**Six-axis robot arm with a carton-erecting gripper**

**Who it's for**
- Packaging-line integrators and food packers, who buy from our catalogue. Their staff still open flat cartons by hand.
- Many will later fit tools of their own, so the arm must also serve as a general handling robot.

**What it must do**
- Take a flat-folded carton, open it square and hold it. Open size is 210 × 220 × 180 mm, with flaps of about 100 mm; weight is 0.16 kg.
- Carry 20 kg at the tool face, gripper included, with its centre up to 120 mm from the face and 100 mm off the last axis.
- Reach 1,811 mm from the first axis to the wrist centre.
- Axis speeds, base to tool: 195, 175, 180, 360, 360 and 550 degrees/s.
- Travel: base 300 degrees, forearm roll 360, tool 360. With the gripper on, the wrist bends 90 each way.
- Return to a taught place within 0.5 mm at the tool face.
- Hold its pose when power fails, and still know it afterwards.
- Keep hoses and cables from snagging on cartons and machines.

**What it must fit**
- Tools to ISO 9409-1-80-6-M8.
- Our existing control cabinet, which supplies 200 V motor power, 24 V and 5 V.
- Compressed air at 6 bar.
- The foot, with its sockets, within a 450 mm square.
- At most 290 kg with the gripper.
- Indoor lines with dust and splashes: IP54.

**Volume and shop**
- 1,500 a year.
- We are machine builders with our own machining and sheet-metal work. We can hob and harden gears, but not grind their teeth.
- Pieces a metre long don't fit our machining centre, only our router.

# The design

**What 20 kg asks at full stretch**

The load's centre can lie √(220² + 100²) = 242 mm from the wrist centre, since the tool face stands 100 mm out. That is 47 N m on the forearm roll and the wrist bend, and 20 N m on the tool axis.

I split the reach into 150 mm from the first axis to the shoulder, a 790 mm upper arm, and a forearm of 835 mm set 250 mm above the elbow: 150 + 790 + √(835² + 250²) = 1,811.6 mm. At full stretch the load hangs 1.9 m from the shoulder, which is 373 N m. I estimate 650 N m more for the links, so J2 must hold about 1,020 N m and J3 about 380.

**Keeping the middle empty**

Hoses along the outside would be simplest, but near the tool they catch on cartons. From the elbow to the tool they go through the arm instead; further back they are clamped to the upper arm's outer side. The forearm spindle and tool flange both have 50 mm bores, with a 42 mm conduit between them. The 250 mm elbow offset lifts this passage over the J3 motor, which would otherwise stand in its way.

The first axis is hollow too. Its motor stands 108 mm aside and drives a hollow reducer through gears of 32 and 112 teeth. A motor on the axis would block the harness.

**An arm and a wrist held from one side**

The upper arm stands beside both turret and elbow, so the elbow can fold past it. A fork would need a second beam on the other side, beyond the shoulder and elbow motors. The weight's sideways moment is under 100 N m and J1's peak torque adds at most 1,800, against 3,430 N m for the J2 reducer's bearings.

A parallel link could move the J3 drive down to the shoulder. It would save 14.6 kg × 9.81 × 0.79 = 113 N m at J2, but add a link and its bearings, and limit the elbow's 260 degrees. I keep the drive at the elbow.

The wrist has one cheek as well, which leaves the other side open for the conduit. The head's disc starts 26 mm from the forearm's axis; the conduit needs 21.

**The three heavy axes**

J1 to J3 use bought cycloidal reducers with main bearings and seals, because play here is multiplied by the reach.

- J1: 9 N m × 128.6, about 950 N m after losses, on a 980 N m reducer. At rest its bearings see about 1,200 N m of tilt against 2,450. J2's full peak of 2,500 N m would exceed that, so the controller must cap J2 at 1,600, which isn't in the model yet. With the arm folded and upright, its moving mass pushes at the shoulder, 270 mm above these bearings, and adds about 600; the weight adds 180. That makes 2,380, but in a power failure J2's brake brings 1,690 and the push grows to 630, so 2,500 in all. The reducer's maker must allow that, or J1 needs stronger bearings.
- J2: 9 N m × 141, about 1,100 N m after losses, on a 1,225 N m reducer.
- J3: 4 N m × 126 exceeds the reducer's 412 N m, so the reducer sets the rating.

**Forearm roll without ground gears**

The J4 motor lies below the hollow spindle and drives it through three spur stages, 4 × 4 × 5 = 80. That gives 1.3 × 80 × 0.9 = 94 N m. We can't grind teeth, so the slow gears are cut 0.05 mm thin to leave room for hardening distortion. The price is 0.1/67.5 + 0.1/45/5 + 0.13/45/20 = 0.0021 rad of play, about 7 minutes.

The spindle's angular-contact bearings stand back to back, with 100 mm between load centres. Even J3's full 900 N m peak would put only 9 kN on the smaller one, which is rated 19 kN static.

**Two motors behind the bend**

Wrist motors behind the elbow would need shafts through the spindle, where the hoses run. They lie in the forearm instead, just behind the wrist. Each drives a 2:1 spur pair and a bought hypoid set, whose offset pinion lies parallel to the forearm.

- J5: 1.6 × 71 × 0.65 = 74 N m; I rate it at 65.
- J6 adds a bevel pair: 1.3 × 40.8 × 0.6 = 32 N m, rated at 30.

The J5 crossed roller bearing sits 70 mm to one side, so the load tilts it with up to 55 N m. From the load alone it carries 196 N + 2 × 55/0.085 m = 1.5 kN, against 27.7 kN static.

**Opening a carton about its crease**

Four suction cups hold the top panel. A fifth, on a plate swung by an air cylinder, folds the side panel through 90 degrees. A hinge rod on the crease would run into the card, so the pivot lies 36 mm outside and 36 mm above it. The cup must then move 72 mm along the plate, and runs on a small rail with a return spring. The cylinder is weakest when it lifts the plate level: 158 N × 31 mm = 4.9 N m.

**Castings, sheet and a metre-long arm**

At 1,500 a year, sand castings suit the hollow structural pieces. They get draft, 2 mm of machining stock and raised pads. Base and turret are iron, since their weight doesn't load J2 or J3. The castings beyond the shoulder are aluminium A356; the upper arm in iron would weigh 2.7 times as much.

The upper arm is a cored box of 152 × 90 mm with 12 mm walls. Even J2's uncapped 2,500 N m would stress it by about 14 MPa. Its core is held through both hubs and three side openings. At 1,018 mm it goes on the router, screwed down on faced pads. Its registers only centre the reducers; screws with heavy washers carry the load.

Harness brackets, the connector panel and the upper arm's hub covers are laser-cut sheet. The turret cover is thermoformed and the elbow cover injection moulded, both in ABS with 2.6 degrees of draft.

**Stops, brakes and twisting cables**

Every motor has a brake and an absolute encoder, backed by four C cells. The J2 brake holds 12 × 141 = 1,690 N m and J3's 5 × 126 = 630, both well above the need.

Steel pins stop J1. At its peak torque they meet with 1,800/0.156 = 11.5 kN. The 18 mm shank is meant to fold in a crash before the 72 mm bosses crack, and can be renewed.

Cables twist along the hollow axes instead of bending. J1 turns 170 degrees each way over 450 mm of harness, or 378 degrees a metre. J4 reaches about 465, close to what I expect the encoder cables to bear, so their maker must confirm it.

**Putting it together, and service**

Turret, first reducer and base are joined upside down, then stood up for the shoulder drive and upper arm. The J4 gears slide into their case as one set. The wrist is built and shimmed on the bench. Five screws hold its motor plate and five others hold it to the forearm, so it comes off with its oil inside. The backup cells change from outside, behind a lid.

**Check against the brief**

- Payload: missed on J5. With the load beside a level tool axis it bears 43 N m, plus 20 × 50/40 = 25 from J6's bevel pair: 68 against 65. It needs a higher ratio. J2 and J3 are to be checked again once the links and hose guards can be weighed. Without guards I estimate 93% of rated torque on J2 and 92% on J3, with the gripper counted in the 20 kg. With 20 kg on top of the 7 kg gripper, J2 would run about 5% over and J3 about 11%.
- Reach: met, 1,811 mm.
- Speeds: met for each axis alone; the closest is J1, at 4,180 of 4,200 rpm. Missed for J5 and J6 together in the adverse sense: bending the wrist also turns J6's gears, and its motor would need 6,800 rpm against 6,000. There the controller slows J6 to 430 degrees/s, which takes 3,060 + 2,920 = 5,980 rpm. This stays open: the buyer must agree, or J6 needs a faster motor.
- Travel: met, with 340, 400 and 540 degrees, and 100 each way at the wrist with this gripper.
- Repeatability: to be tested. J4's play is worth 0.2 mm at the tool face with the wrist bent square. I expect as much again from J5. At full stretch each minute of play in J1 adds 0.56 mm, so its reducer's figure is needed first.
- Holding and remembering the pose: met by calculation, with the brakes above and cells of about 7 Ah, which last 7/0.0006 = 11,700 hours. The vacuum cups may let go if air or power fails; they need a check valve and a reserve.
- Carton: the geometry fits this one size; opening real card is to be tested.
- Snagging: met through the forearm and wrist, missed behind them and on the gripper, where the fifth cup's hose hangs outside its plate. The hose pack runs outside along the upper arm and arches behind the elbow, and the harness hangs in a loop under it. The pack is a wearing part. Before release, all these runs need smooth guards that clear everything that moves. I haven't drawn them yet, and their weight will use up some of the torque that J2 and J3 have left.
- Tool face: met, with six M8 on an 80 mm circle, 100 h8 outside and a 50 H7 bore.
- Cabinet and air: met for the listed voltages and 6 bar. The currents, up to 12 A a motor, are still to be compared with the cabinet's.
- Foot: met, 343 × 394 mm over the sockets.
- Mass: met, 257 kg.
- IP54: to be tested. The connector panel still lacks a gasket.

design.py (build123d, millimetres) builds the pieces and their assembly, and ends with product, the parts list, where each made piece names the folder of its shop programs. Its other words: bodies: what moves as one, the first standing still; joins: how the copies of a body hold; joints: a tree, each at 0 in the pose drawn; loops: pins that close a linkage; couples: gears, screws, belts and cables; springs: their two ends; cables: drawn only; order: each copy with the way it comes from, and how far; show: about six seconds of the product at work; stands: false if it is held, hung or bolted down; mounted: what a wall, door or bench holds; yearly: how many are made in a year; spec: the ratings, loads, sizes and flows of such a product; drives: what moves each axis; tools: tool points with their payload; harnesses: wires and cables with their ends, holds and runs, cut to length; tolerances: datums, sizes and fits that matter, by piece. Part 1 of 6:

FILE: design.py
"""Six-axis industrial robot arm, 20 kg, 1811 mm reach, with a pneumatic carton gripper."""
import math
from collections import namedtuple
from functools import cache

from build123d import *


# ---------------------------------------------------------------- axes and pose
J2_HEIGHT, J2_FORWARD, UPPER_ARM, ELBOW_OFFSET, FOREARM, HAND = 525, 150, 790, 250, 835, 100
SWING, LEAN, DIP, TOOL_TURN = -90, 34, 22, -6  # J1 from the base's front, J2 from upright, forearm below level, J6
ORIGIN, J2, J3, J4 = (0, 0), (-J2_FORWARD, J2_HEIGHT), (0, UPPER_ARM), (0, ELBOW_OFFSET)
GROUND = Location()
SHOULDER = Pos(J2[0], 0, J2[1]) * Rot(0, -LEAN, 0)
ELBOW = SHOULDER * Pos(0, 0, UPPER_ARM) * Rot(0, LEAN - DIP, 0)
FORE = ELBOW * Pos(-FOREARM, 0, ELBOW_OFFSET)  # origin at the wrist centre, x back along the forearm
HEAD = FORE * Rot(0, DIP, 0)
TOOL = HEAD * Rot(0, 0, TOOL_TURN)


def polar(centre, radius, angle):
    return (centre[0] + radius * math.cos(math.radians(angle)), centre[1] + radius * math.sin(math.radians(angle)))


def ring(count, circle, centre=ORIGIN, start=0):
    return [polar(centre, circle / 2, start + 360 * k / count) for k in range(count)]


def rectangle(u0, u1, v0, v1, radius=0):
    return [(u0, v0, radius), (u1, v0, radius), (u1, v1, radius), (u0, v1, radius)]


def grid(us, vs):
    return [(u, v) for u in us for v in vs]


# ---------------------------------------------------------------- general sizes
STOCK, DRAFT, LEAD_IN, EDGE_BREAK = 2, 1.5, 0.5, 0.4  # machining stock on castings, their draft, chamfer at seats and on open cut edges
PRESS, SLIP, CLAMP_GAP = 0.03, 0.04, 0.1
# Off each tooth: gears at the motors, the slow gears of J4, the wrist's spur gears. A slow mesh still runs with its centres 0.13 closer: 0.03 for the seats, 0.1 for the quench
BACKLASH, FINE_BACKLASH, SPUR_BACKLASH = 0.08, 0.05, 0.04
G18 = 9.73  # G1/8 pipe thread, ISO 228
PITCH = {3: 0.5, 4: 0.7, 5: 0.8, 6: 1, 8: 1.25, 10: 1.5, 12: 1.75, 16: 2, 58: 1, G18: 0.907}
CLEAR = {3: 3.4, 4: 4.5, 5: 5.5, 6: 6.6, 8: 9, 10: 11, 12: 13.5, 16: 18}  # ISO 273, medium
CAP_HEAD = {3: (5.5, 2.5), 4: (7, 3), 5: (8.5, 4), 6: (10, 5), 8: (13, 6), 10: (16, 8), 12: (18, 10), 16: (24, 14)}  # ISO 4762: head, key
Key = namedtuple("Key", "width height length seat")  # DIN 6885 A
LAY_KEY, PINION_KEY, BEVEL_KEY, RING_KEY, FLANGE_KEY = Key(5, 5, 10, 3), Key(4, 4, 12, 2.5), Key(8, 7, 14, 4), Key(8, 7, 18, 4), Key(4, 4, 12, 1.6)
CLINCH = {3: (4.2, 6.3, 1.5), 4: (5.4, 7.9, 2), 5: (6.4, 8.7, 2)}  # self-clinching nuts: shank, body, height
CORD, GLAND, SHIM = 2, 1.6, 0.5  # O-rings and their room; shims are chosen at assembly from 0.3 to 0.7
NIP = 0.04  # a shim is chosen for each bearing as measured, so that its ring stands this much proud

# Servo motors: flange face on z = 0, shaft up
Motor = namedtuple("Motor", "square flange body corner pilot pilot_height circle screw shaft shaft_length key rotor stator brake encoder cap end")
LARGE = Motor(130, 12, 120, 128, 110, 4, 145, 8, 22, 38, 6, 72, 140, 178, 210, 80, 6)
MEDIUM = Motor(100, 10, 96, 102, 80, 3, 115, 6, 16, 35, 5, 54, 110, 140, 168, 72, 6)
SMALL = Motor(60, 7, 58, 60, 50, 3, 70, 5, 10, 20, 3, 32, 72, 100, 122, 46, 4)
LONG = SMALL._replace(stator=84, brake=112, encoder=134)  # J5: a longer stack, and sockets that take no plug of J6
MOTOR_SHOULDER, END_GAP = 10, 0.5  # a screw in the shaft's end draws each keyed pinion against this shoulder
MOTOR_WASHER = (4.3, 12, 2)  # bridges that gap on the small motors

# Cycloidal reducers: the case's seat on z = 0, the output up
Reducer = namedtuple("Reducer", "outside height spigot spigot_length circle count start screw carrier face out_circle out_count bore")
J1_GEAR = Reducer(250, 66, 204, 6, 228, 10, -8, 10, 190, 74, 150, 9, 80)
J2_GEAR = Reducer(242, 26, 190, 36, 212, 12, 15, 10, 170, 36, 140, 12, 36)
J3_GEAR = Reducer(190, 38, 156, 14, 173, 12, 15, 8, 140, 50, 104, 6, 28)
CARRIER_SCREW, CARRIER_WASHER = 12, (13, 30, 6)  # DIN 7349: 125 MPa on the aluminium arm at 70 kN

# Stop pins are pressed into reamed bosses by a thick root. The thinner shank holds the drive's peak torque (11.5 kN), folds at 24 kN, before a boss cracks, and is renewed
STOP, STOP_SHANK, STOP_LENGTH, STOP_SUNK, STOP_BOSS, IRON_STOP_BOSS, STOP_SLEEVE = 22, 18, 42, 50, 52, 72, 30
STOP_SLEEVE_BORE = STOP_SHANK - 0.1  # the sleeve is moulded 0.5 under the shank and stretched over it

# ---------------------------------------------------------------- base
FOOT, FOOT_HEIGHT, FOOT_HOLES = 343, 22, grid((-145, 145), (-145, 145))  # four M16 floor bolts
BASE_TOP, BASE_RADIUS, BASE_WIDTH, BASE_CORNER, BASE_WALL, BASE_ROOF = 218, 150, 332, 135, 15, 193
PANEL_Y, PANEL, PANEL_OUTLINE = 178, 4, rectangle(-100, 100, 32, 204, 8)
PANEL_SCREWS = grid((-91, 91), (42, 118, 194))
POWER_AT, SIGNAL_AT, USER_AT, BATTERY_AT, BOARD_AT = (-52, 95), (-8, 118), (-58, 162), (50, 84), (28, 158)
EARTH_POINTS = [(-14, 57), (-29, 176)]  # for the panel's bond and for the cables' screens
EARTH_LUG_Y, BASE_EARTHS, EARTH_FACE, LOCK_WASHER = 140, grid([-73], (106, 122, 138)), 14, (5.3, 10, 0.6)  # protective earth, and the bonds to panel and upper arm, on bare spot faces
POWER_SCREWS = grid((POWER_AT[0] - 16, POWER_AT[0] + 16), (POWER_AT[1] - 41.5, POWER_AT[1] + 41.5))  # size 10 B housing, 83 x 32
SOCKET_HOLES, BATTERY_HOLES, LID_HOLES = grid((-10, 10), (-10, 10)), grid((-28, 28), (-28, 28)), [(0, -31), (0, 31)]
CELL, CELL_LENGTH, CELL_PLACES = 26.2, 50, grid((-13.5, 13.5), (-13.5, 13.5))  # IEC LR14
BOARD_SIZE, BOARD, BOARD_HOLES, STANDOFF = (96, 48), 1.6, grid((-43, 43), (-19, 19)), 10
PIPE, PIPE_BORE, PIPE_FLANGE, PIPE_TOP, PIPE_SCREWS = 65, 58, 6, 352, ring(4, 80, start=45)
BRACKET, BRACKET_WIDTH, BRACKET_HOLES = 3, 36, [(20, -9), (20, 9)]
BRACKET_TAIL_HOLES = [(19.5, -72), (19.5, -60)]  # under the panel's edge: the harness stays held when the panel comes off
J1_STOP_RADIUS, J1_DOG_ANGLE, J1_ZERO_RADIUS, BOX_TOP = 156, 118, 161, 210
J1_DRAIN, J1_DRAIN_X, CARRIER_SEAL, PIPE_CAP, PIPE_CAP_BORE = (0, 203), 153, 116, 76, 23
BASE_STOP, TURRET_STOP = polar(ORIGIN, J1_STOP_RADIUS, J1_DOG_ANGLE + SWING), polar(ORIGIN, J1_STOP_RADIUS, J1_DOG_ANGLE)

# ---------------------------------------------------------------- turret
TABLE, TABLE_BOTTOM, TABLE_TOP, DECK = 310, 287, 320, 348
DRUM, DRUM_NEAR, DRUM_COLLAR, DRUM_PAD, J2_SEAT, J2_MOTOR_Y = 228, -35, 54, 647, 80, 22
J1_MODULE, J1_WHEEL, J1_PINION, J1_MESH, J1_BEARING_Z, J1_MOTOR_ANGLE = 1.5, 112, 32, 300, 322, -82
J1_MOTOR = polar(ORIGIN, J1_MODULE * (J1_WHEEL + J1_PINION) / 2, J1_MOTOR_ANGLE)
TABLE_NEAR, TABLE_HOLES, TABLE_PLUG, EYE_AT, EYE_Z, UPRIGHT_BACK = -174, [(-65, 300), (58, 300)], (4, 314), (-202, 26), 634, -50
STOP_FACE, FAR_TABLE_HOLES = 104, [(-175, 335), (24, 335)]
TRUNK_PAD_X, TRUNK_Y, TRUNK_TOP = -29, 36, 500  # the harness twists freely from the foot of the base up to here
BASE_TOOLING, TABLE_TOOLING = ring(4, 230, start=45), [polar(ORIGIN, 140, a) for a in (25, 100, 215, 325)]  # holes for the mill's fixture
J1_OUTLET, J2_OUTLET, J3_OUTLET, J4_DRAIN = (-12, 70), (J2[0] + 82, J2[1]), (0, 64), (22, 116)  # old grease and oil leave here
COVER_WALL, COVER_DRAFT = 2.5, 2.6
# Covers: each corner of the outline, and the bevel (across, deep) of the side that starts there
TURRET_COVER = [(-234, 550, 51, 30), (-234, 451, 44, 30), (-172, 329, 33, 30), (80, 329, 42, 30), (102, 355, 42, 30), (102, 594, 63, 40), (58, 627, 79, 57), (-148, 627, 46, 30)]
TURRET_COVER_FACE, TURRET_COVER_RIM, TURRET_COVER_STEP = -220, DRUM_NEAR - 1, [(-59, 594), (-28, 636)]
TURRET_COVER_SCREWS = [(0, 0.36), (1, 0.4), (4, 0.25), (4, 0.8), (6, 0.22)]  # side, and how far along it
COVER_SCREW_IN = 12  # from the rim

# ---------------------------------------------------------------- upper arm
ARM_NEAR, ARM_PARTING, ARM_FAR, ARM_WIDTH, ARM_WALL = 110, 150, 200, 152, 12
SHOULDER_HUB, ELBOW_HUB, HUB_FLOOR, HUB_RIM, HUB_COVER = 128, 100, 134, 28, 3  # the first two are radii
ARM_FLARES = (240, 680)
HUB_PAD, ARM_EARTH = ARM_FAR + 2, (-40, 440)  # the faced pads are the datum for both registers
ARM_OPENING, ARM_OPENINGS = 36, [(0, 260 + 169 * k) for k in range(3)]
ARM_REST, ARM_RESTS = 18, [(x, z + step) for x, z in ARM_OPENINGS for step in (-24, 24)]  # pads beside the three tooling holes in the far wall
BUFFER, BUFFER_AT, SPARE_AT, BOSS_Y, BUFFER_LENGTH = 50, (28, 190), (-30, 190), 108, 26
BUFFER_SWELL = [(-54, 170, 22), (63, 148, 33), (63, 232, 33), (-54, 210, 22)]  # one blended pad under both
J3_STOP_RADIUS, BUFFER_PAD = 113, 133
ARM_STOP = (0, UPPER_ARM - J3_STOP_RADIUS)

# ---------------------------------------------------------------- elbow
J3_MOTOR_Y, J3_SEAT, WEB_FAR, J3_STOP_ANGLES = 36, 66, 88, (112, 182)
CASE_FRONT, CASE_SPLIT, CASE_WALL, CHAMBER, CASE_BACK, CASE_SIDE = -236, -222, -161, -137, -93, -78
CASE_TOP = [(92, 205, 20), (78, 290, 8), (40, 343, 8), (-40, 343, 8), (CASE_SIDE, 290, 8), (CASE_SIDE, 214, 8)]
CASE_OUTLINE = [*CASE_TOP, (-65, 166, 6), (-92, 136, 8), (-92, 96, 8), (-72, 78, 8), (22, 78, 20), (92, 140, 20)]
CASE_BARREL = [*CASE_TOP, (-58, 150, 6), (-30, 140, 6), (-14, 116, 6), (60, 116, 20), (92, 140, 20)]
CASE_SCREWS = [(-45, 317), (45, 317), (-69, 288), (69, 288), (-69, 212), (78, 222), (-80, 132), (-68, 88), (26, 94), (80, 142)]
CASE_DOWELS = [(-59, 303), (52, 118)]
J4_MODULE, J4_WHEEL, LAY_MODULE, LAY_WHEEL, PINION = 1.5, 90, 1.25, 72, 18  # 4 x 4 x 5 = 80
LAY_DISTANCE = LAY_MODULE * (LAY_WHEEL + PINION) / 2
SECOND_SHAFT_ANGLE, FIRST_SHAFT_ANGLE, J4_MOTOR_ANGLE = -65, 220, 222
SECOND_SHAFT = polar(J4, J4_MODULE * (J4_WHEEL + PINION) / 2, SECOND_SHAFT_ANGLE)
FIRST_SHAFT = polar(SECOND_SHAFT, LAY_DISTANCE, FIRST_SHAFT_ANGLE)
J4_MOTOR, J4_MOTOR_X = polar(FIRST_SHAFT, LAY_DISTANCE, J4_MOTOR_ANGLE), -194
J4_CENTRES, GEAR_POSITION = (J4, SECOND_SHAFT, FIRST_SHAFT, J4_MOTOR), 0.04
STAGES, LAY_WIDTH, LAY_SEAT, PINION_WIDTH = (-220, -202, -184), 14, 16, 16  # front faces of the three wheels
LAY_FLOAT, WAVE_WASHER = 1.5, (21, 27.5, 0.3)  # room behind each layshaft's rear bearing, and the spring in it
HEAVY_BEARING, HEAVY_WASHER = (12, 32, 10), (26.5, 31.5, 0.4)  # the bearing beside the last pinion takes most of its tooth force
CASE_PROOF, COVER_PROOF = 78, 100  # through bores on the spindle's axis: cut with the seats of one side, and probed for the zero of the other
SPINDLE_NOSE, SPINDLE_SCREWS, SPINDLE_DOWEL, WRIST_BORE = -241, ring(8, 65, start=22.5), (32.5, 0), 50
# The spindle's bearings stand back to back, 100 between their load centres; the forearm preloads them through a shim and the seal's sleeve, against a circlip
J4_BEARING_X, J4_SHOULDER, J4_SLEEVE, CLIP, CLIP_GROOVE = -223, 3, 90, 2, (57, 2.15)
REAR_SCREWS = [(-34, 331), (34, 331), (-48, 166), (76, 166)]
ENTRY_AT, ENTRY_SCREWS = (-112, 194), [(-120, 221), (-104, 168)]
ELBOW_COVER = [(-24, 92, 6, 14), (-86, -5, 4, 10), (-92, -112, 4, 10), (-64, -139, 6, 14), (54, -133, 6, 14), (72, -106, 6, 14), (72, 62, 6, 14), (34, 95, 6, 14)]
ELBOW_COVER_FACE, ELBOW_COVER_RIM, ELBOW_COVER_SCREWS = -138, 32, [(3, 0.55), (5, 0.3), (5, 0.8), (7, 0.5)]
SHEET, SIDE_PLATE_Y, SIDE_TAB_Y, SIDE_PLATE = 2, -141, -102, (-215, -77, -68, 90)
SIDE_POST, SIDE_SCREW, TOOL_SOCKET, SOCKET_PLATE = (-104, -23), (-202, 116), (-103, 38), 50
SIDE_WASHER = (6.4, 18, 1.6)  # ISO 7093
THICK_SHEET, TRAY_SCREWS = 3, [(-76, 8), (-56, 8)]

# ---------------------------------------------------------------- forearm and wrist
WRIST_JOINT, MOTOR_FACE, FOREARM_WALL, FOREARM_END = 182, 194, 585, 597
ROOT_FACE, ROOT_HALF, ROOT_POCKET, ROOT_BLEND = 575, 44.5, 24, 6  # the spindle's screws bear on a thick root wall, in a milled pocket; the walls swell and widen toward it
FORE_NEAR, FORE_FAR, FORE_BOTTOM, FORE_TOP = 23, 132, -81, 58
FORE_OUTLINE = [(FORE_NEAR, FORE_BOTTOM, 6), (FORE_FAR, FORE_BOTTOM, 10), (FORE_FAR, FORE_TOP, 10), (FORE_NEAR, FORE_TOP, 6)]
HOOD = [(40, FORE_TOP), (-20, FORE_TOP), (-50, 23), (-50, -35), (-15, FORE_BOTTOM), (40, FORE_BOTTOM)]  # inside of the cover
HOOD_FRONT, HOOD_SCREWS = 218, [(256, 31), (337, 31), (460, 31)]
GASKET, GASKET_ROOM, GASKET_WIDTH, LEDGE_Y = 3, 2, 10, 12  # foam strip on a rim that runs all round under the cover
CONDUIT_AT, CONDUIT_HOLE, BAY_DRAIN, CABLE_POST, CABLE_POST_Y = (-4, 28), 45, (204, 92), (272, -26), -8
CONDUIT_END = 420  # its tail in the motor bay pays out what J5 draws through the bush
WRIST_SCREWS, WRIST_DOWELS, WRIST_SCREW_SEAT = [(31, 49), (31, -8), (31, -72), (124, 50), (124, -73)], [(30, 22), (112, -69)], 166
PLATE_SCREWS, PLATE_SCREW_SEAT = [(104, 52), (40, 36), (33, -42), (124, -56), (70, -75)], MOTOR_FACE - 4.5  # keep the oil in while the wrist is off
# Hypoid sets with cylindrical two-start pinions: pinion's axis and pitch diameter, the ring's teeth and their radii, the thread's two ends, needle bearing
Hypoid = namedtuple("Hypoid", "axis d teeth inner outer start end needle")
J5_HYPOID, J6_HYPOID = Hypoid((98, -38), 14, 71, 47, 58, 27, 55, 57), Hypoid((102, 24), 13, 51, 30, 39, 16, 44, 62)
J5_PINION, J6_PINION, SHANK, STARTS, FLANK_ANGLES = J5_HYPOID.axis, J6_HYPOID.axis, 18, 2, (10, 30)
NEEDLE, NEEDLE_LENGTH, NEEDLE_SEAT, NEEDLE_SHOULDER = 24, 16, 23.97, 20  # drawn cups take their size from a seat of 24 R6 in aluminium
SPUR_MODULE, SPUR_PINION, SPUR_WHEEL, WRIST_MOTOR_ANGLE = 0.8, 24, 48, 192
SPUR_DISTANCE = SPUR_MODULE * (SPUR_WHEEL + SPUR_PINION) / 2
J5_MOTOR, J6_MOTOR = polar(J5_PINION, SPUR_DISTANCE, WRIST_MOTOR_ANGLE), polar(J6_PINION, SPUR_DISTANCE, WRIST_MOTOR_ANGLE)
THRUST_X, SPUR_FLOOR, SPUR_SEAT = 134, 158, 15
KEEPER, KEEPER_SCREWS = 5, [(77, -53), (82, -17), (117, -19), (80, 39), (84, 4), (118, 3)]  # takes 4 kN of thrust from a pinion
CHEEK, CHEEK_HUB_Y, CHEEK_NEAR, CHEEK_FAR, GEAR_COVER = 71, 53, 61, 119, 6
CHEEK_NOSE = [(29, CHEEK, 60), (-29, CHEEK, 68), (-CHEEK, 29, 68), (-CHEEK, -29, 68), (-29, -CHEEK, 68), (29, -CHEEK, 60)]
GEAR_COVER_SCREWS = ring(7, 131, start=-6)
J5_BEARING_Y, J5_RING_Y, J5_RING_WEB, J5_RING_PILOT, J5_RETAINER = 63, 76, 81, 49, 4
CROSS_SHAFT, DRIVER_SEAT, RING_SEAT, CROSS_BEARINGS, CROSS_BEARING, CROSS_HEAD, CROSS_END = 25, 26, 24, (52, 72), 12, 36, 104
J5_RING_DOWEL, *J5_RING_SCREWS = ring(12, 59)
J5_RETAINER_SCREWS, J6_RETAINER_SCREWS = ring(6, 111, start=30), ring(6, 108)
HEAD_DISC, HEAD_NEAR, HEAD_SEAT, HEAD_FAR, HEAD_RING, HEAD_TOP, HEAD_BOTTOM, HEAD_PILOT = 130, 26, 46, 52, 122, -38, -82, 106
HEAD_CIRCLE = 117
HEAD_SCREWS = [polar(ORIGIN, HEAD_CIRCLE / 2, 90 + a) for a in (-110, -66, -22, 22, 66, 110)]
HUB_SCREWS, HUB_SCREW_SEAT = [polar(ORIGIN, HEAD_CIRCLE / 2, 270 + a) for a in (-51, -32, 32, 51)], HEAD_FAR - 2.5  # from the hub's side, toward the flange
HEAD_RIBS, HEAD_RIB = (41, 49), [(HEAD_NEAR + 2, 10), (HEAD_NEAR + 2, HEAD_TOP - 2), (-12, HEAD_TOP - 2)]
CUFF, CUFF_SCREWS = 4, ring(2, 70)
ANVIL_WAY, SEALING_CAP, SEALING_CAP_WIDTH = 24, 28, 4  # behind the conduit, an anvil reaches the cross shaft while its ring gear is pressed on; a flush cap then closes the way
BEVEL_MODULE, BEVEL_DRIVER, BEVEL_DRIVEN, BEVEL_FACE, BEVEL_SEAT, J6_BEARING_Z = 2, 50, 40, 8, 56, -80
FLANGE_THREAD, BEVEL_SHOULDER, FLANGE_KEY_Z = 58, -61, -53  # flange and tool hang on a nut M58 x 1
FLANGE, FLANGE_THICK, FLANGE_SCREWS, FLANGE_PIN = 100, 10, ring(6, 80, start=30), [(40, 0)]  # ISO 9409-1-80-6-M8: 100 h8, 50 H7; screws enter 10 at most

# ---------------------------------------------------------------- gripper
TOP_PLATE, FRAME_SIDE, FRAME_PLATE, BED_TOP, BED_BOTTOM, GUIDE = -112, 84, 10, -292, -312, 6
FRAME_SCREWS, GUIDE_SCREWS, GUIDE_ROWS = (-50, 0, 50), (-75, 0, 75), (-282, -302)
CUP, CUP_HEIGHT, CUPS = 40, 36, grid((-56, 56), (-70, 70))
CARTON, CARTON_FLAP, CARD = (210, 220, 180), 98, 3
CARTON_TOP = BED_BOTTOM - CUP_HEIGHT
PIVOT_OFFSET, ROD, COLLAR, COLLAR_WIDTH = 36, 8, 20, 8
PIVOT = (-CARTON[1] / 2 - PIVOT_OFFSET, CARTON_TOP + PIVOT_OFFSET)  # the open plate's cup lies level with the others
LEVER_ARM, LEVER_ANGLE = 73.5, 120  # the ends of the cylinder's stroke stop the plate upright and level
LOWER_ROD, LEVER_EYE, CYLINDER_EYE = (-150, -367), polar(PIVOT, LEVER_ARM, LEVER_ANGLE), (146, -256)
SWING_HALF, SWING_SHEET, SWING_Y, SWING_BOTTOM, SWING_CUP = 49, 3, -136, -537, (0, -492)
# The pivot lies off the carton's crease, so the plate's cup runs on a rail: the card draws it out as the plate closes, and a spring takes it back
CUP_TRAVEL, LEVER_TAIL, SPRING_ENDS = 2 * PIVOT_OFFSET, -376, (-328, -468)
RAIL_AT, RAIL_LENGTH, RAIL_PITCH, CARRIAGE_AT, CARRIAGE_LENGTH, CARRIAGE_HOLES = (15, -424), 115, 20, (15, -458), 29, grid((-7.5, 7.5), (-5, 5))  # miniature size 9
LEVER_HALF, FORK_HALF, HINGE_BLOCK, PIN_SCREW_X = 16, 8.2, 12, 12
HINGE_X, HINGE_SCREWS, TAIL_SCREWS = LEVER_HALF + 0.3, (-84, -62), [(0, 76), (0, 98)]
CYLINDER_LENGTH, CYLINDER_ROD, CYLINDER_STROKE = 171, 58, 100  # ISO 6432, bore 20
VALVE_AT, VALVE_HOLES, EJECTOR_AT, EJECTOR_HOLES = (42, 0), [(0, -34), (0, 34)], (0, -186), [(-21, 0), (21, 0)]

# ---------------------------------------------------------------- features
# A point on a plane across X is (y, z), across Y (x, z), across Z (x, y).
WAY = {"X": Vector(1, 0, 0), "Y": Vector(0, 1, 0), "Z": Vector(0, 0, 1)}
CUT = Mode.SUBTRACT


def spot(axis, level, point=ORIGIN):
    place = list(point[:2])
    place.insert("XYZ".index(axis), level)
    return Vector(*place)


def across(axis, level):
    return {"X": Plane.YZ.offset(level), "Y": Plane.XZ.offset(-level), "Z": Plane.XY.offset(level)}[axis]


def on(axis, level, point=ORIGIN, way=1, turn=0):
    """The place of a piece whose own z lies along an axis of its link."""
    return Location(Plane(spot(axis, level, point), x_dir=WAY["Y" if axis == "X" else "X"], z_dir=WAY[axis] * way)) * Rot(0, 0, turn)


def outline(corners):
    """A sketch through corners (u, v) or (u, v, radius)."""
    if sum(a[0] * b[1] - a[1] * b[0] for a, b in zip(corners, [*corners[1:], corners[0]])) < 0:
        corners = corners[::-1]
    ends = []
    for k, corner in enumerate(corners):
        here = Vector(*corner[:2])
        back, ahead = ((Vector(*corners[i % len(corners)][:2]) - here).normalized() for i in (k - 1, k + 1))
        radius, half = corner[2] if len(corner) > 2 else 0, math.radians(back.get_angle(ahead)) / 2
        crown = here + (back + ahead).normalized() * (radius / math.sin(half) - radius) if radius else None
        ends.append((here + back * (radius / math.tan(half)), crown, here + ahead * (radius / math.tan(half))))
    with BuildSketch(mode=Mode.PRIVATE) as sketch:
        with BuildLine():
            for k, (start, crown, end) in enumerate(ends):
                if (start - ends[k - 1][2]).length > 1e-6:
                    Line(ends[k - 1][2], start)
                if crown is not None:
                    ThreePointArc(start, crown, end)
        make_face()
    return sketch.sketch


def inset(corners, amount):
    """The same counter-clockwise outline, that much further in."""
    moved = []
    for k, corner in enumerate(corners):
        here = Vector(*corner[:2])
        a = WAY["Z"].cross((here - Vector(*corners[k - 1][:2])).normalized())
        b = WAY["Z"].cross((Vector(*corners[(k + 1) % len(corners)][:2]) - here).normalized())
        there = here + (a + b) * (amount / (1 + a.dot(b)))
        radius = corner[2] if len(corner) > 2 else 0
        moved.append((there.X, there.Y, radius and max(radius - math.copysign(1, a.cross(b).Z) * amount, 2)))
    return moved


def prism(axis, start, end, corners, mode=Mode.ADD, draft=0, edge=0):
    """An outline extruded from start to end; it narrows toward the end by the draft, and edge rounds that end."""
    with BuildPart(mode=Mode.PRIVATE) as feature:
        if draft:
            narrow = inset(corners, abs(end - start) * math.tan(math.radians(draft)))
            loft([across(axis, start) * outline(corners), across(axis, end) * outline(narrow)], ruled=True)
        else:
            extrude(across(axis, start) * outline(corners), amount=end - start, dir=WAY[axis])
        if edge:
            fillet(feature.faces().sort_by(Axis((0, 0, 0), WAY[axis] * (end - start)))[-1].edges(), edge)
    add(feature.part, mode=mode)


def boss(axis, start, end, points, diameter, mode=Mode.ADD, draft=0, edge=0):
    """Round bosses from start to end."""
    length = abs(end - start)
    tip = diameter / 2 - length * math.tan(math.radians(draft))
    with BuildPart(mode=Mode.PRIVATE) as feature:
        revolve(Plane.XZ * outline([(0, 0), (diameter / 2, 0), (tip, length, edge), (0, length)]), Axis.Z)
    add([on(axis, start, point, math.copysign(1, end - start)) * feature.part for point in points], mode=mode)


def stepped(steps, side=1):
    """The (radius, z) line of a shaft (side 1) or bore (-1) given as z, diameter, z, diameter ... z, with its edges chamfered."""
    levels, radii, line = steps[::2], [d / 2 for d in steps[1::2]], []
    for k, radius in enumerate(radii):
        for level, other, way in ((levels[k], k - 1, 1), (levels[k + 1], k + 1, -1)):
            size = min(LEAD_IN, side * (radius - radii[other]) / 2) if 0 <= other < len(radii) else LEAD_IN
            line += [(radius - side * size, level), (radius, level + way * size)][::way] if size > 0.1 else [(radius, level)]
    return line


def turned(outside, inside=None, mode=Mode.ADD):
    """A stepped piece revolved about z."""
    bore_line = stepped(inside, -1) if inside else [(0, outside[0]), (0, outside[-1])]
    revolve(Plane.XZ * outline(stepped(outside) + bore_line[::-1]), Axis.Z, mode=mode)


def folded(line, thickness):
    """The section of a sheet that lies to the right of a line, bent at one thickness inside."""
    ways = [(Vector(*b) - Vector(*a)).normalized() for a, b in zip(line, line[1:])]
    left, right = [], []
    for point, a, b in zip(line, [ways[0], *ways], [*ways, ways[-1]]):
        other, turn = Vector(*point) + (a + b).cross(WAY["Z"]) * (thickness / (1 + a.dot(b))), a.cross(b).Z
        radii = (0, 0) if abs(turn) < 1e-6 else (thickness, 2 * thickness)[::1 if turn > 0 else -1]
        left.append((*point, radii[0]))
        right.append((other.X, other.Y, radii[1]))
    return right + left[::-1]


# Machined features run along an axis from their mouth (top) to their floor.
Cut = namedtuple("Cut", "kind axis top floor points d")


def bore(axis, top, floor, points, d):
    return Cut("bore", axis, top, floor, points, d)


def seat(axis, top, floor, points, d):
    """An H7 bore with a lead-in."""
    return Cut("seat", axis, top, floor, points, d)


def register(axis, top, floor, points, d):
    """The seat of a spigot that is too large for the boring head."""
    return seat(axis, top, floor, points, d + SLIP)


def pocket(axis, top, floor, corners):
    return Cut("pocket", axis, top, floor, corners, 0)


def hole(axis, top, floor, points, d):
    return Cut("hole", axis, top, floor, points, d)


def reamed(axis, top, floor, points, d):
    return Cut("reamed", axis, top, floor, points, d)


def cup_seat(axis, top, floor, points, d):
    """Reamed to a lead-in's width from a flat floor, which a drawn cup is pressed against."""
    return Cut("cup seat", axis, top, floor, points, d)


def flat_drill(cut):
    return round(cut.d) - 0.5


def tapped(axis, top, floor, points, d):
    return Cut("tapped", axis, top, floor, points, d)


def zero_mark(axis, face, way, point):
    """A drilled spot on a face that looks that way; it lines up with one on the next link when the joint stands at zero"""
    return hole(axis, face, face - way, [point], 3)


def sheet_thread(axis, face, back, points, d):
    return tapped(axis, face, back + math.copysign(2, back - face), points, d)


def nut_hole(axis, face, back, points, d):
    """For a clinch nut on the back of a sheet."""
    return hole(axis, face, back, points, CLINCH[d][0])


def pilot_drill(cut):
    """Diameter and full-size depth of the drilling under a hole, a reamed hole or a thread."""
    depth = abs(cut.top - cut.floor)
    if cut.kind == "tapped":
        return round(cut.d - PITCH[cut.d] + 0.01, 1), depth + 3 * PITCH[cut.d]
    return (cut.d - (0.2 if cut.d < 13 else 0.5), depth + 1) if cut.kind == "reamed" else (cut.d, depth + 0.5)


DRILL_POINT = math.tan(math.radians(20)) / 2  # length of a 140 degree point, in diameters


def machine(cuts):
    for cut in cuts:
        if cut.kind == "pocket":
            prism(cut.axis, cut.top, cut.floor, cut.points, CUT)
            continue
        radius, depth = cut.d / 2, abs(cut.top - cut.floor)
        line = [(radius + LEAD_IN, 0), (radius, LEAD_IN)] if cut.kind in ("seat", "reamed") else [(radius, 0)]
        if cut.kind == "round hub":  # a face, all round a hub
            line = rectangle(radius, 4 * radius, 0, depth)
        elif cut.kind == "cup seat":
            line += [(radius, depth - LEAD_IN), (flat_drill(cut) / 2, depth - LEAD_IN), (flat_drill(cut) / 2, depth), (0, depth), (0, 0)]
        elif cut.kind in ("bore", "seat"):
            line += [(radius, depth), (0, depth), (0, 0)]
        else:
            drill, deep = pilot_drill(cut)
            line += [(radius, depth), (drill / 2, depth)] * (cut.kind != "hole") + [(drill / 2, deep), (0, deep + drill * DRILL_POINT), (0, 0)]
        with BuildPart(mode=Mode.PRIVATE) as tool:
            revolve(Plane.XZ * outline(line), Axis.Z)
        add([on(cut.axis, cut.top, point, math.copysign(1, cut.floor - cut.top)) * tool.part for point in cut.points], mode=CUT)


# Pieces milled from plate: axis, from, to, outline, machined features
Plate = namedtuple("Plate", "axis start end corners cuts")


def milled(plate):
    with BuildPart() as piece:
        prism(plate.axis, plate.start, plate.end, plate.corners)
        machine(plate.cuts)
    return piece.part


def flank(module, teeth, radius, backlash=BACKLASH):
    """Half the angle of a 20 degree involute tooth at a radius."""
    def involute(angle):
        return math.tan(angle) - angle
    base = module * teeth / 2 * math.cos(math.radians(20))
    return math.degrees((math.pi / 2 - backlash / module) / teeth + involute(math.radians(20)) - involute(math.acos(min(base / radius, 1))))


def cut_teeth(module, teeth, start, end, backlash):
    """Spur teeth in a blank of their tip diameter; one tooth points along x."""
    root, past = module * (teeth / 2 - 1.25), module * (teeth / 2 + 1.1)
    low = max(root, module * teeth / 2 * math.cos(math.radians(20)))
    sides = [[polar(ORIGIN, r, way * (180 / teeth - flank(module, teeth, r, backlash))) for r in (low, (low + past) / 2, past)] for way in (1, -1)]
    feet = [polar(ORIGIN, root, way * (180 / teeth - flank(module, teeth, low, backlash))) for way in (1, -1)]
    with BuildSketch(mode=Mode.PRIVATE) as gap:
        with BuildLine():
            for side, foot in zip(sides, feet):
                ThreePointArc(*side)
                if low > root:
                    Line(foot, side[0])
            Line(*feet)
            ThreePointArc(sides[0][-1], (past + module / 4, 0), sides[1][-1])
        make_face()
    with BuildSketch(Plane.XY.offset(start), mode=Mode.PRIVATE) as gaps:
        with PolarLocations(0, teeth, 180 / teeth):
            add(gap.sketch)
    extrude(gaps.sketch, amount=end - start, dir=WAY["Z"], mode=CUT)


def meshed(centre, teeth, turn, other, other_teeth):
    """How far a gear is turned to mesh with one that stands at the given turn."""
    toward = math.degrees(math.atan2(other[1] - centre[1], other[0] - centre[0]))
    return toward + 180 + (180 - (turn - toward) * teeth) / other_teeth


def keyway_reach(shaft, key):
    return shaft / 2 + {3: 1.4, 4: 1.8, 5: 2.3, 6: 2.8, 8: 3.3}[key]  # DIN 6885


def keyway(shaft, key, start, end):
    prism("Z", start, end, rectangle(0, keyway_reach(shaft, key), -key / 2, key / 2), CUT)


def fitted_key(shaft, key, start, end):
    prism("Z", start, end, rectangle(0, keyway_reach(shaft, key) - 0.3, -key / 2, key / 2))


def double_keyway(shaft, key, start, end):
    prism("Z", start, end, rectangle(-keyway_reach(shaft, key), keyway_reach(shaft, key), -key / 2, key / 2), CUT)


def key_seat(key, shaft, middle, way=1):
    return pocket("X", way * (shaft / 2 + 1), way * (shaft / 2 - key.seat), rectangle(-key.width / 2, key.width / 2, middle - key.length / 2, middle + key.length / 2, key.width / 2))


def key_place(key, shaft, middle, turn=0):
    return Rot(0, 0, turn) * Pos(shaft / 2 - key.seat, 0, middle)


def motor_holes(motor, centre=ORIGIN, turn=0):
    return ring(4, motor.circle, centre, 45 + turn)


def case_holes(gear, centre=ORIGIN, way=1):
    return ring(gear.count, gear.circle, centre, way * gear.start)


def carrier_holes(gear, centre=ORIGIN, start=0):
    return ring(gear.out_count, gear.out_circle, centre, start)


def around(centre, points):
    return [(centre[0] + u, centre[1] + v) for u, v in points]


def cover_side(sides, k, face):
    """A cover's side: its two ends, where the draft starts, and the way it looks."""
    a, b = (spot("Y", face + 30, sides[i % len(sides)]) for i in (k, k + 1))
    return a, b, WAY["Y"].cross((b - a).normalized())


def drafted(out):
    return (out - WAY["Y"] * math.tan(math.radians(COVER_DRAFT))).normalized()


def cover_body(sides, face, rim, radius, less, step=None):
    """A cover's bevelled body with rounded edges, that much under its outer skin."""
    with BuildPart(mode=Mode.PRIVATE) as body:
        prism("Y", face + radius, rim + 10, inset([side[:2] for side in sides], -40))
        for k, (_, _, wide, deep) in enumerate(sides):
            a, _, out = cover_side(sides, k, face)
            bevel = (out * deep - WAY["Y"] * wide).normalized()
            split(bisect_by=Plane(a - drafted(out) * radius, z_dir=drafted(out)), keep=Keep.BOTTOM)
            if wide > radius:
                split(bisect_by=Plane(spot("Y", face, sides[k]) - out * wide - bevel * radius, z_dir=bevel), keep=Keep.BOTTOM)
        if step:
            low, high = step
            far = (2 * high[0] - low[0], 2 * high[1] - low[1])
            prism("Y", face, rim + 20, inset([(-300, low[1]), low, far, (-300, far[1])], -radius), CUT, COVER_DRAFT)
        offset(amount=radius - less)
        split(bisect_by=across("Y", rim), keep=Keep.TOP)
    return body.part


def cover_screw_places(sides, face, rim, screws):
    """Where the screw heads lie on a cover's sides."""
    places = []
    for k, share in screws:
        a, b, out = cover_side(sides, k, face)
        rise = rim - COVER_SCREW_IN - a.Y
        places.append(Location(Plane(a + (b - a) * share + (WAY["Y"] + out * math.tan(math.radians(COVER_DRAFT))) * rise, x_dir=(b - a).normalized(), z_dir=drafted(out))))
    return places


TURRET_COVER_PLACES = cover_screw_places(TURRET_COVER, TURRET_COVER_FACE, TURRET_COVER_RIM, TURRET_COVER_SCREWS)
*TURRET_LUGS, COVER_TAB = TURRET_COVER_PLACES  # the screw over the J1 motor goes into a tab that is fitted after it
TAB_SCREWS = [(COVER_TAB.position.X + x, 604) for x in (-9, 9)]
ELBOW_COVER_PLACES = cover_screw_places(ELBOW_COVER, ELBOW_COVER_FACE, ELBOW_COVER_RIM, ELBOW_COVER_SCREWS)
LUG_THREAD, COVER_HOLE = tapped("Z", -COVER_WALL, -COVER_WALL - 12, [ORIGIN], 5), hole("Z", 1, -4, [ORIGIN], 6.5)


def cover_lugs(places):
    """Cast lugs behind a cover's screws."""
    with BuildPart(mode=Mode.PRIVATE) as lug:
        prism("Z", LUG_THREAD.top, LUG_THREAD.top - 10, [(-9, -COVER_SCREW_IN - 8), (9, -COVER_SCREW_IN - 8), (9, 9, 8), (-9, 9, 8)])
    add([place * lug.part for place in places])


def slanted_holes(places, diameter, depth):
    with Locations(*places):
        Cylinder(diameter / 2, 2 * depth, mode=CUT)


# Cable clamps: link, the face they sit on (axis, level, way), screw, turn, bundle
Clamp = namedtuple("Clamp", "frame axis level way point turn d")
TRUNK, ARM_CONDUIT, BRANCH, WRIST_BUNDLE, PACK, PACK_GUIDE, SLEEVE, CONDUIT = 20, 24, 15, 10, 13, 17, 44, 42
BASE_BRACKET, BASE_BRACKET_LENGTH = on("Y", PANEL_Y, (-13, 84), -1), 166
TURRET_BRACKET, TURRET_BRACKET_LENGTH = on("X", TRUNK_PAD_X, (TRUNK_Y, TRUNK_TOP)), 62
CLAMP_TAB, CLAMP_REACH = 2, 10
# The harness leaves the upper arm along the axis of J3: the loop goes round with the elbow, and twists where it would otherwise bend
LOOP_START_Y, LOOP_FOOT = 305, (-ARM_CONDUIT / 2 - CLAMP_TAB, UPPER_ARM + ARM_CONDUIT / 2 + CLAMP_REACH)
LOOP_BRACKET, LOOP_BRACKET_LENGTH = on("Y", HUB_PAD + HUB_COVER, LOOP_FOOT), 112
CLAMPS = {
    "Trunk clamp": [Clamp(GROUND, "X", -13, 1, (21, 84), 180, TRUNK), Clamp(GROUND, "Y", TRUNK_Y, 1, (21, TRUNK_TOP), 180, TRUNK)],
    "Arm clamp": [Clamp(GROUND, "Z", TABLE_TOP, 1, (76, 105), 0, ARM_CONDUIT),
                  *(Clamp(SHOULDER, "Y", ARM_FAR, 1, (-28, z), 0, ARM_CONDUIT) for z in (170, 360, 550)),
                  Clamp(SHOULDER, "X", LOOP_FOOT[0], 1, (LOOP_START_Y, LOOP_FOOT[1]), -90, ARM_CONDUIT)],
    "Loop clamp": [Clamp(ELBOW, "X", CASE_FRONT, -1, (-14, 90), -70, BRANCH)],
    "Wrist cable clamp": [Clamp(ELBOW, "Y", SIDE_TAB_Y, 1, (-96, 118), 180, WRIST_BUNDLE),
                          Clamp(FORE, "Y", FORE_NEAR, -1, (418, -38), 90, WRIST_BUNDLE), Clamp(FORE, "Y", CABLE_POST_Y, -1, CABLE_POST, 90, WRIST_BUNDLE)],
    "Hose clamp": [Clamp(GROUND, "X", -105, -1, (152, 150), 0, PACK), Clamp(GROUND, "Y", STOP_FACE, 1, (40, 360), -118, PACK),
                   *(Clamp(SHOULDER, "Y", ARM_FAR, 1, (52, z), turn, PACK) for z, turn in ((200, 180), (420, 180), (640, 193)))],
}


def local(place, points, axis):
    """Points of a placed piece, as points across an axis of its link."""
    return [tuple(v for k, v in enumerate((place * Pos(*point)).position) if k != "XYZ".index(axis)) for point in points]


def clamp_place(clamp):
    return clamp.frame * on(clamp.axis, clamp.level, clamp.point, clamp.way, clamp.turn)


def clamp_threads(*clamps, depth=10):
    return [tapped(c.axis, c.level, c.level - c.way * depth, [c.point], 5) for c in clamps]


# ---------------------------------------------------------------- base
def base_cone(wall, bottom, top, mode=Mode.ADD):
    """Round at the top, a full rounded square at the foot."""
    sections = []
    for level in (bottom, top):
        share = (level - FOOT_HEIGHT) / (BASE_TOP - FOOT_HEIGHT)
        half = BASE_WIDTH / 2 + (BASE_RADIUS - BASE_WIDTH / 2) * share - wall
        corner = BASE_CORNER + (BASE_RADIUS - 2 - BASE_CORNER) * share - wall
        sections.append(across("Z", level) * outline(rectangle(-half, half, -half, half, corner)))
    with BuildPart(mode=Mode.PRIVATE) as cone:
        loft(sections, ruled=True)
        fillet(cone.faces().sort_by(Axis.Z)[-1].edges(), 5)
    add(cone.part, mode=mode)


@cache
def base_casting():
    with BuildPart() as base:
        prism("Z", -STOCK, FOOT_HEIGHT, rectangle(-FOOT / 2, FOOT / 2, -FOOT / 2, FOOT / 2, 26), draft=DRAFT, edge=4)
        base_cone(0, FOOT_HEIGHT - 6, BASE_TOP + STOCK)
        prism("Z", -STOCK, BOX_TOP, rectangle(-105, 105, 60, PANEL_Y + STOCK, 5), edge=4)  # connector box
        boss("X", J1_DRAIN_X - 12, J1_DRAIN_X, [J1_DRAIN], 22, draft=5)
        base_cone(BASE_WALL, -STOCK - 1, BASE_ROOF - STOCK, CUT)
        prism("Y", PANEL_Y + 5, 70, rectangle(-82, 82, 48, 187, 8), CUT)
        boss("Z", BASE_TOP + STOCK, BASE_TOP - STOP_SUNK - 20, [BASE_STOP], IRON_STOP_BOSS, draft=5, edge=16)
        prism("Y", EARTH_LUG_Y - 18, EARTH_LUG_Y + STOCK, rectangle(-88, -63, 96, 148, 4))  # earth lug
    return base.part


J1_FACE, J1_CARRIER_TURN = TABLE_BOTTOM - J1_GEAR.face, 180
J1_CARRIER_HOLES = carrier_holes(J1_GEAR, start=J1_CARRIER_TURN)
BASE_CUTS = [
    pocket("Z", -STOCK, 0, rectangle(-250, 250, -250, 250, 40)),
    hole("Z", 0, FOOT_HEIGHT, FOOT_HOLES, CLEAR[16]),
    hole("Z", BASE_TOP, BASE_ROOF - STOCK, BASE_TOOLING, CLEAR[6]),
    bore("Z", BASE_ROOF - STOCK, BASE_ROOF, [ORIGIN], 180),
    bore("Z", BASE_TOP + STOCK, BASE_TOP, [ORIGIN], 400),
    register("Z", BASE_TOP, J1_FACE, [ORIGIN], J1_GEAR.carrier),
    bore("Z", J1_FACE, J1_FACE - GLAND, [ORIGIN], CARRIER_SEAL + 2 * CORD),
    pocket("Z", J1_FACE - GLAND, J1_DRAIN[1] - 5, rectangle(36, 56, -6, 6, 5.5)),  # grease that has passed down through the reducer leaves here
    hole("X", J1_DRAIN_X, 50, [J1_DRAIN], 8.8),
    tapped("X", J1_DRAIN_X, J1_DRAIN_X - 10, [J1_DRAIN], G18),
    seat("Z", J1_FACE - GLAND, BASE_ROOF - 1, [ORIGIN], PIPE + 1),
    seat("Z", BASE_ROOF, BASE_ROOF + 2.8, [ORIGIN], PIPE + 1 + 2 * GLAND),
    hole("Z", J1_FACE, BASE_ROOF, J1_CARRIER_HOLES, CLEAR[CARRIER_SCREW]),
    tapped("Z", J1_FACE - GLAND, BASE_ROOF - 5, PIPE_SCREWS, 6),
    reamed("Z", BASE_TOP, BASE_TOP - STOP_SUNK, [BASE_STOP], STOP),
    reamed("Z", BOX_TOP, BOX_TOP - 12, [(0, J1_ZERO_RADIUS)], 6),  # takes a gauge rod through the turret's lug when J1 stands at zero
    pocket("Y", PANEL_Y + STOCK, PANEL_Y, rectangle(-180, 180, -70, 290, 40)),
    tapped("Y", PANEL_Y, PANEL_Y - 12, PANEL_SCREWS, 6),
    bore("Y", EARTH_LUG_Y + STOCK, EARTH_LUG_Y, BASE_EARTHS, EARTH_FACE),
    tapped("Y", EARTH_LUG_Y, EARTH_LUG_Y - 10, BASE_EARTHS, 5),
    pocket("Y", PANEL_Y, PANEL_Y - BRACKET, rectangle(-6.5, 19.5, -10, 58, 7)),
    tapped("Y", PANEL_Y - BRACKET, PANEL_Y - BRACKET - 10, local(BASE_BRACKET, BRACKET_TAIL_HOLES, "Y"), 5),
    *clamp_threads(CLAMPS["Hose clamp"][0]),
]


def make_base():
    with BuildPart() as base:
        add(base_casting())
        machine(BASE_CUTS)
    return base.part

PANEL_THREADS = [sheet_thread("Y", PANEL_Y + PANEL, PANEL_Y, points, size) for points, size in (
    ([*POWER_SCREWS, *around(BATTERY_AT, BATTERY_HOLES)], 4), ([*around(SIGNAL_AT, SOCKET_HOLES), *around(USER_AT, SOCKET_HOLES)], 3))]
PANEL_THREADS.append(nut_hole("Y", PANEL_Y, PANEL_Y + PANEL, EARTH_POINTS, 5))  # the earth points are masked against paint


def make_connector_panel():
    with BuildPart() as panel:
        inside, outside = PANEL_Y, PANEL_Y + PANEL
        prism("Y", inside, outside, PANEL_OUTLINE)
        prism("Y", inside, outside, rectangle(POWER_AT[0] - 17.5, POWER_AT[0] + 17.5, POWER_AT[1] - 32.5, POWER_AT[1] + 32.5, 2), CUT)
        prism("Y", inside, outside, rectangle(BATTERY_AT[0] - 29.5, BATTERY_AT[0] + 29.5, BATTERY_AT[1] - 29.5, BATTERY_AT[1] + 29.5, 16), CUT)
        boss("Y", inside, outside, [SIGNAL_AT, USER_AT], 20, CUT)
        boss("Y", inside, outside, PANEL_SCREWS, CLEAR[6], CUT)
        boss("Y", inside, outside, around(BOARD_AT, BOARD_HOLES), CLEAR[3], CUT)
        machine(PANEL_THREADS)
    return panel.part


def encoder_pins(axes, columns):
    """Three columns for each axis; the columns that are left take the cables' drain wires."""
    rows = ([net.format(axis) for axis in axes for net in nets] for nets in (("+5V", "BAT", "SD{}A"), ("GND", "BAT0", "SD{}B")))
    return [net for row in rows for net in row + ["SCREEN"] * (columns - len(row))]


BOARD_PLUGS = {  # place, and nets by pin
    "J1": ((22, 9), encoder_pins((1, 2, 3), 11)), "J2": ((-20, 9), encoder_pins((4, 5, 6), 12)),
    "J3": ((-22, -10), ["+5V", *(f"SD{k}A" for k in range(1, 7)), "GND", *(f"SD{k}B" for k in range(1, 7))]), "J4": ((30, -10), ["CELLS", "BAT0"])}


def make_junction_board():
    with BuildPart() as board:
        with BuildSketch():
            Rectangle(*BOARD_SIZE)
            with Locations(*BOARD_HOLES):
                Circle(1.6, mode=CUT)
        extrude(amount=BOARD)
    return board.part


BASE_BRACKET_THREADS = [nut_hole("X", 0, -BRACKET, [(0, PANEL_Y - CLAMPS["Trunk clamp"][0].point[0])], 5)]
TURRET_BRACKET_THREADS = [nut_hole("X", 0, -BRACKET, [(0, CLAMPS["Trunk clamp"][1].point[0] - TRUNK_PAD_X)], 5)]
LOOP_BRACKET_THREADS = [nut_hole("X", 0, -BRACKET, [(0, LOOP_START_Y - HUB_PAD - HUB_COVER)], 5)]


def harness_bracket(length, threads, holes, tail=None):
    with BuildPart() as bracket:
        prism("Y", -BRACKET_WIDTH / 2, BRACKET_WIDTH / 2, folded([(0, length), (0, BRACKET), (28, BRACKET)], BRACKET))
        if tail:
            prism("Z", 0, BRACKET, tail)
        machine([*threads, hole("Z", BRACKET, 0, holes, CLEAR[5])])
    return bracket.part


def make_base_bracket():
    return harness_bracket(BASE_BRACKET_LENGTH, BASE_BRACKET_THREADS, BRACKET_TAIL_HOLES, rectangle(7, 32, -79, BRACKET_WIDTH / 2, 2))


def make_turret_bracket():
    return harness_bracket(TURRET_BRACKET_LENGTH, TURRET_BRACKET_THREADS, BRACKET_HOLES)


def make_loop_bracket():
    return harness_bracket(LOOP_BRACKET_LENGTH, LOOP_BRACKET_THREADS, BRACKET_HOLES)


PIPE_STEPS = ([-PIPE_FLANGE, 94, 0, PIPE + 1 - SLIP, 18, PIPE, PIPE_TOP - BASE_ROOF], [-PIPE_FLANGE, PIPE_BORE, PIPE_TOP - BASE_ROOF])
PIPE_CUTS = [hole("Z", -PIPE_FLANGE, 0, PIPE_SCREWS, CLEAR[6])]


def round_piece(steps, cuts=(), teeth=None, key=None, groove=None):
    """A turned piece with its holes, teeth (module, count, from, to, backlash), keyway (bore, key) and circlip groove (diameter, width, upper wall)."""
    with BuildPart() as piece:
        turned(*steps)
        if groove:
            d, width, wall = groove
            revolve(Plane.XZ * outline(rectangle(d / 2, d, wall - width, wall)), Axis.Z, mode=CUT)
        if teeth:
            cut_teeth(*teeth)
        if key:
            keyway(*key, steps[0][0], steps[0][-1])
        machine(cuts)
    return piece.part


def make_cable_pipe():
    return round_piece(PIPE_STEPS, PIPE_CUTS)


STOP_SIZES = dict(steps=([-STOP_SUNK, STOP + PRESS, 0, STOP_SHANK, STOP_LENGTH], None), cuts=[tapped("Z", STOP_LENGTH, STOP_LENGTH - 14, [ORIGIN], 8)])  # the thread takes a puller
STOP_LINE = [*stepped(STOP_SIZES["steps"][0])[:2], ((STOP + PRESS) / 2, 0), (STOP_SHANK / 2, STOP - STOP_SHANK), *stepped(STOP_SIZES["steps"][0])[-2:]]  # a cone leads from root to shank


@cache
def make_stop_pin():
    with BuildPart() as pin:
        revolve(Plane.XZ * outline([(0, -STOP_SUNK), *STOP_LINE, (0, STOP_LENGTH)]), Axis.Z)
        machine(STOP_SIZES["cuts"])
    return pin.part


# ---------------------------------------------------------------- turret
@cache
def turret_casting():
    x, z = J2
    with BuildPart() as turret:
        boss("Z", TABLE_BOTTOM - STOCK, TABLE_TOP, [ORIGIN], TABLE, draft=DRAFT, edge=5)
        boss("Z", TABLE_TOP - 1, DECK + STOCK, [ORIGIN], 206, draft=5, edge=6)
        prism("Z", TABLE_BOTTOM - STOCK, DECK + STOCK, rectangle(-53, 83, TABLE_NEAR, -40, 12))  # J1 motor pad
        prism("Y", -110, TABLE_NEAR - 2, rectangle(-82, -44, TABLE_BOTTOM + 1, TABLE_TOP - 2, 3), edge=2)
        prism("X", 140, 168, rectangle(-30, 10, 308, 342, 4), edge=3)  # zero mark lug
        boss("Y", J2_SEAT + STOCK, DRUM_NEAR, [J2], DRUM + 8, draft=4, edge=22)
        boss("Y", J2_SEAT + STOCK, DRUM_COLLAR, [J2], DRUM + 11, draft=1, edge=2)  # collar round the reducer's screws
        prism("Z", z + DRUM / 2 - 6, DRUM_PAD, rectangle(x - 15, x + 15, DRUM_COLLAR - 6, J2_SEAT - 1, 4), edge=2)  # zero mark pad
        boss("Z", TABLE_BOTTOM - STOCK, TABLE_BOTTOM + STOP_SUNK + 10, [TURRET_STOP], IRON_STOP_BOSS, draft=9, edge=24)  # domed: the upper arm clears it when its buffer is on the forward stop
        prism("Y", J2_SEAT - 4, DRUM_NEAR, [(-246, 462), (-199, 378, 30), (-199, 316, 5), (-172, 314, 10), (-130, 292), (UPRIGHT_BACK, 292), (UPRIGHT_BACK, 500)])
        prism("Y", 40, STOP_FACE, [(-200, 378, 5), (-200, 315, 5), (-150, 315, 5), (-150, 378, 5)], edge=4)  # J2 stop, forward
        prism("Z", TABLE_TOP - 1, 429, rectangle(8, 54, 66, STOP_FACE, 6), edge=4)  # J2 stop, back
        boss("Z", 600, EYE_Z + STOCK, [EYE_AT], 50, draft=10, edge=3)
        prism("X", UPRIGHT_BACK - 6, TRUNK_PAD_X, rectangle(TRUNK_Y - 4, TRUNK_Y + 32, TRUNK_TOP - 21, TRUNK_TOP + 21, 4), draft=DRAFT)  # pad of the harness bracket
        prism("Y", DRUM_NEAR, DRUM_NEAR + 9, [(-238, 550, 20), (-238, 451, 20), (-170, 318), (106, 318), (106, 596, 20), (60, 631, 20), (-33, 631, 10), (-60, 598, 10), (-186, 598, 20)])  # wall behind the cover
        cover_lugs(TURRET_LUGS)
        prism("Y", DRUM_NEAR - 1, DRUM_NEAR + 10, [(UPRIGHT_BACK + 2, DECK + STOCK), (60, DECK + STOCK), (60, 572, 20), (-28, 572, 20), (-28, 470, 20), (UPRIGHT_BACK + 2, 440, 20)], CUT)  # cable way
        prism("Y", DRUM_NEAR - 1, J2_MOTOR_Y - STOCK, rectangle(x - 71, x + 71, z - 71, z + 71, 14), CUT, DRAFT)
        prism("Y", DRUM_NEAR - 1, 30, [(-206, 436, 8), (-160, 352, 8), (-68, 352, 8), (-68, 436, 8)], CUT, DRAFT, 6)
        boss("Y", J2_SEAT + 3, J2_SEAT - J2_GEAR.spigot_length - 4, [J2], J2_GEAR.spigot - 2 * STOCK, CUT)
        boss("Y", J2_SEAT, 0, [J2], 60, CUT)
        boss("Z", TABLE_BOTTOM - 3, J1_BEARING_Z, [ORIGIN], 184, CUT, DRAFT, 3)  # centre gear's chamber
        boss("Z", TABLE_BOTTOM, DECK + 3, [ORIGIN], PIPE_CAP - 2 * STOCK, CUT)
        boss("Z", DECK + 3, J1_MESH, [J1_MOTOR], 50, CUT)
    return turret.part


TURRET_CUTS = [
    bore("Z", TABLE_BOTTOM - STOCK, TABLE_BOTTOM, [ORIGIN], 460),
    register("Z", TABLE_BOTTOM, TABLE_BOTTOM + J1_GEAR.spigot_length + 1, [ORIGIN], J1_GEAR.spigot),
    seat("Z", J1_BEARING_Z, J1_BEARING_Z + 10, [ORIGIN], 100),
    bore("Z", J1_BEARING_Z + 10, J1_BEARING_Z + 12, [ORIGIN], 94),
    seat("Z", J1_BEARING_Z + 12, J1_BEARING_Z + 22, [ORIGIN], 85),
    bore("Z", J1_BEARING_Z + 22, DECK + STOCK + 1, [ORIGIN], PIPE_CAP),
    tapped("Z", TABLE_BOTTOM, TABLE_BOTTOM + 18, case_holes(J1_GEAR, way=-1), J1_GEAR.screw),
    reamed("Z", TABLE_BOTTOM, TABLE_BOTTOM + STOP_SUNK, [TURRET_STOP], STOP),
    reamed("Z", 308, 343, [(J1_ZERO_RADIUS, 0)], 6),
    zero_mark("Z", DRUM_PAD, 1, (J2[0], J2_SEAT - 8)),
    hole("Z", TABLE_BOTTOM, TABLE_TOP, TABLE_TOOLING, CLEAR[6]),
    pocket("Z", DECK + STOCK, DECK, rectangle(-64, 86, TABLE_NEAR - 120, -39, 32)),
    register("Z", DECK, DECK - LARGE.pilot_height - GLAND, [J1_MOTOR], LARGE.pilot),
    bore("Z", DECK - LARGE.pilot_height - GLAND, J1_MESH - 2, [J1_MOTOR], 55),
    tapped("Z", DECK, DECK - 16, motor_holes(LARGE, J1_MOTOR), LARGE.screw),
    bore("Y", J2_SEAT + STOCK, J2_SEAT, [J2], 270),
    register("Y", J2_SEAT, J2_SEAT - J2_GEAR.spigot_length - 1, [J2], J2_GEAR.spigot),
    tapped("Y", J2_SEAT, J2_SEAT - 18, case_holes(J2_GEAR, J2), J2_GEAR.screw),
    pocket("Y", J2_MOTOR_Y - STOCK, J2_MOTOR_Y, rectangle(J2[0] - 67, J2[0] + 67, J2[1] - 67, J2[1] + 67, 12)),
    register("Y", J2_MOTOR_Y, J2_MOTOR_Y + LARGE.pilot_height + GLAND, [J2], LARGE.pilot),
    tapped("Y", J2_MOTOR_Y, J2_MOTOR_Y + 21, motor_holes(LARGE, J2), LARGE.screw),
    tapped("Y", TABLE_NEAR - 2, TABLE_NEAR + 16, TABLE_HOLES, 12),  # for a transport bracket on each side
    tapped("Y", STOP_FACE, STOP_FACE - 18, FAR_TABLE_HOLES, 12),
    tapped("Y", TABLE_NEAR, TABLE_NEAR + 10, [TABLE_PLUG], G18),
    hole("Y", TABLE_NEAR, TABLE_NEAR + 46, [TABLE_PLUG], 6),
    bore("Z", DECK + STOCK, DECK, [J1_OUTLET], 18),
    tapped("Z", DECK, DECK - 10, [J1_OUTLET], G18),
    hole("Z", DECK, J1_BEARING_Z, [J1_OUTLET], 6),
    bore("Y", DRUM_NEAR, DRUM_NEAR + STOCK, [J2_OUTLET], 18),
    tapped("Y", DRUM_NEAR + STOCK, DRUM_NEAR + STOCK + 10, [J2_OUTLET], G18),
    hole("Y", DRUM_NEAR + STOCK, J2_SEAT - J2_GEAR.spigot_length - 1, [J2_OUTLET], 8),
    bore("Z", EYE_Z + 10, EYE_Z, [EYE_AT], 40),
    tapped("Z", EYE_Z, EYE_Z - 19, [EYE_AT], 10),
    sheet_thread("Y", DRUM_NEAR, DRUM_NEAR + 9, TAB_SCREWS, 5),
    tapped("X", TRUNK_PAD_X, TRUNK_PAD_X - 10, local(TURRET_BRACKET, BRACKET_HOLES, "X"), 5),
    *clamp_threads(CLAMPS["Arm clamp"][0], CLAMPS["Hose clamp"][1]),
]


def make_turret():
    with BuildPart() as turret:
        add(turret_casting())
        machine(TURRET_CUTS)
        slanted_holes(TURRET_LUGS, LUG_THREAD.d, -LUG_THREAD.floor)
    return turret.part


def turret_cover_body(less, rim=TURRET_COVER_RIM):
    return cover_body(TURRET_COVER, TURRET_COVER_FACE, rim, 16, less, TURRET_COVER_STEP)


TURRET_COVER_NOTCH = pocket("Z", 318, 344, [(-104, -20, 6), (-104, -50, 6), (-58, -100, 6), (-58, TABLE_NEAR - 4, 6), (88, TABLE_NEAR - 4, 6), (88, -70, 6), (97, -56, 6), (97, -20, 6)])  # clears the motor pad
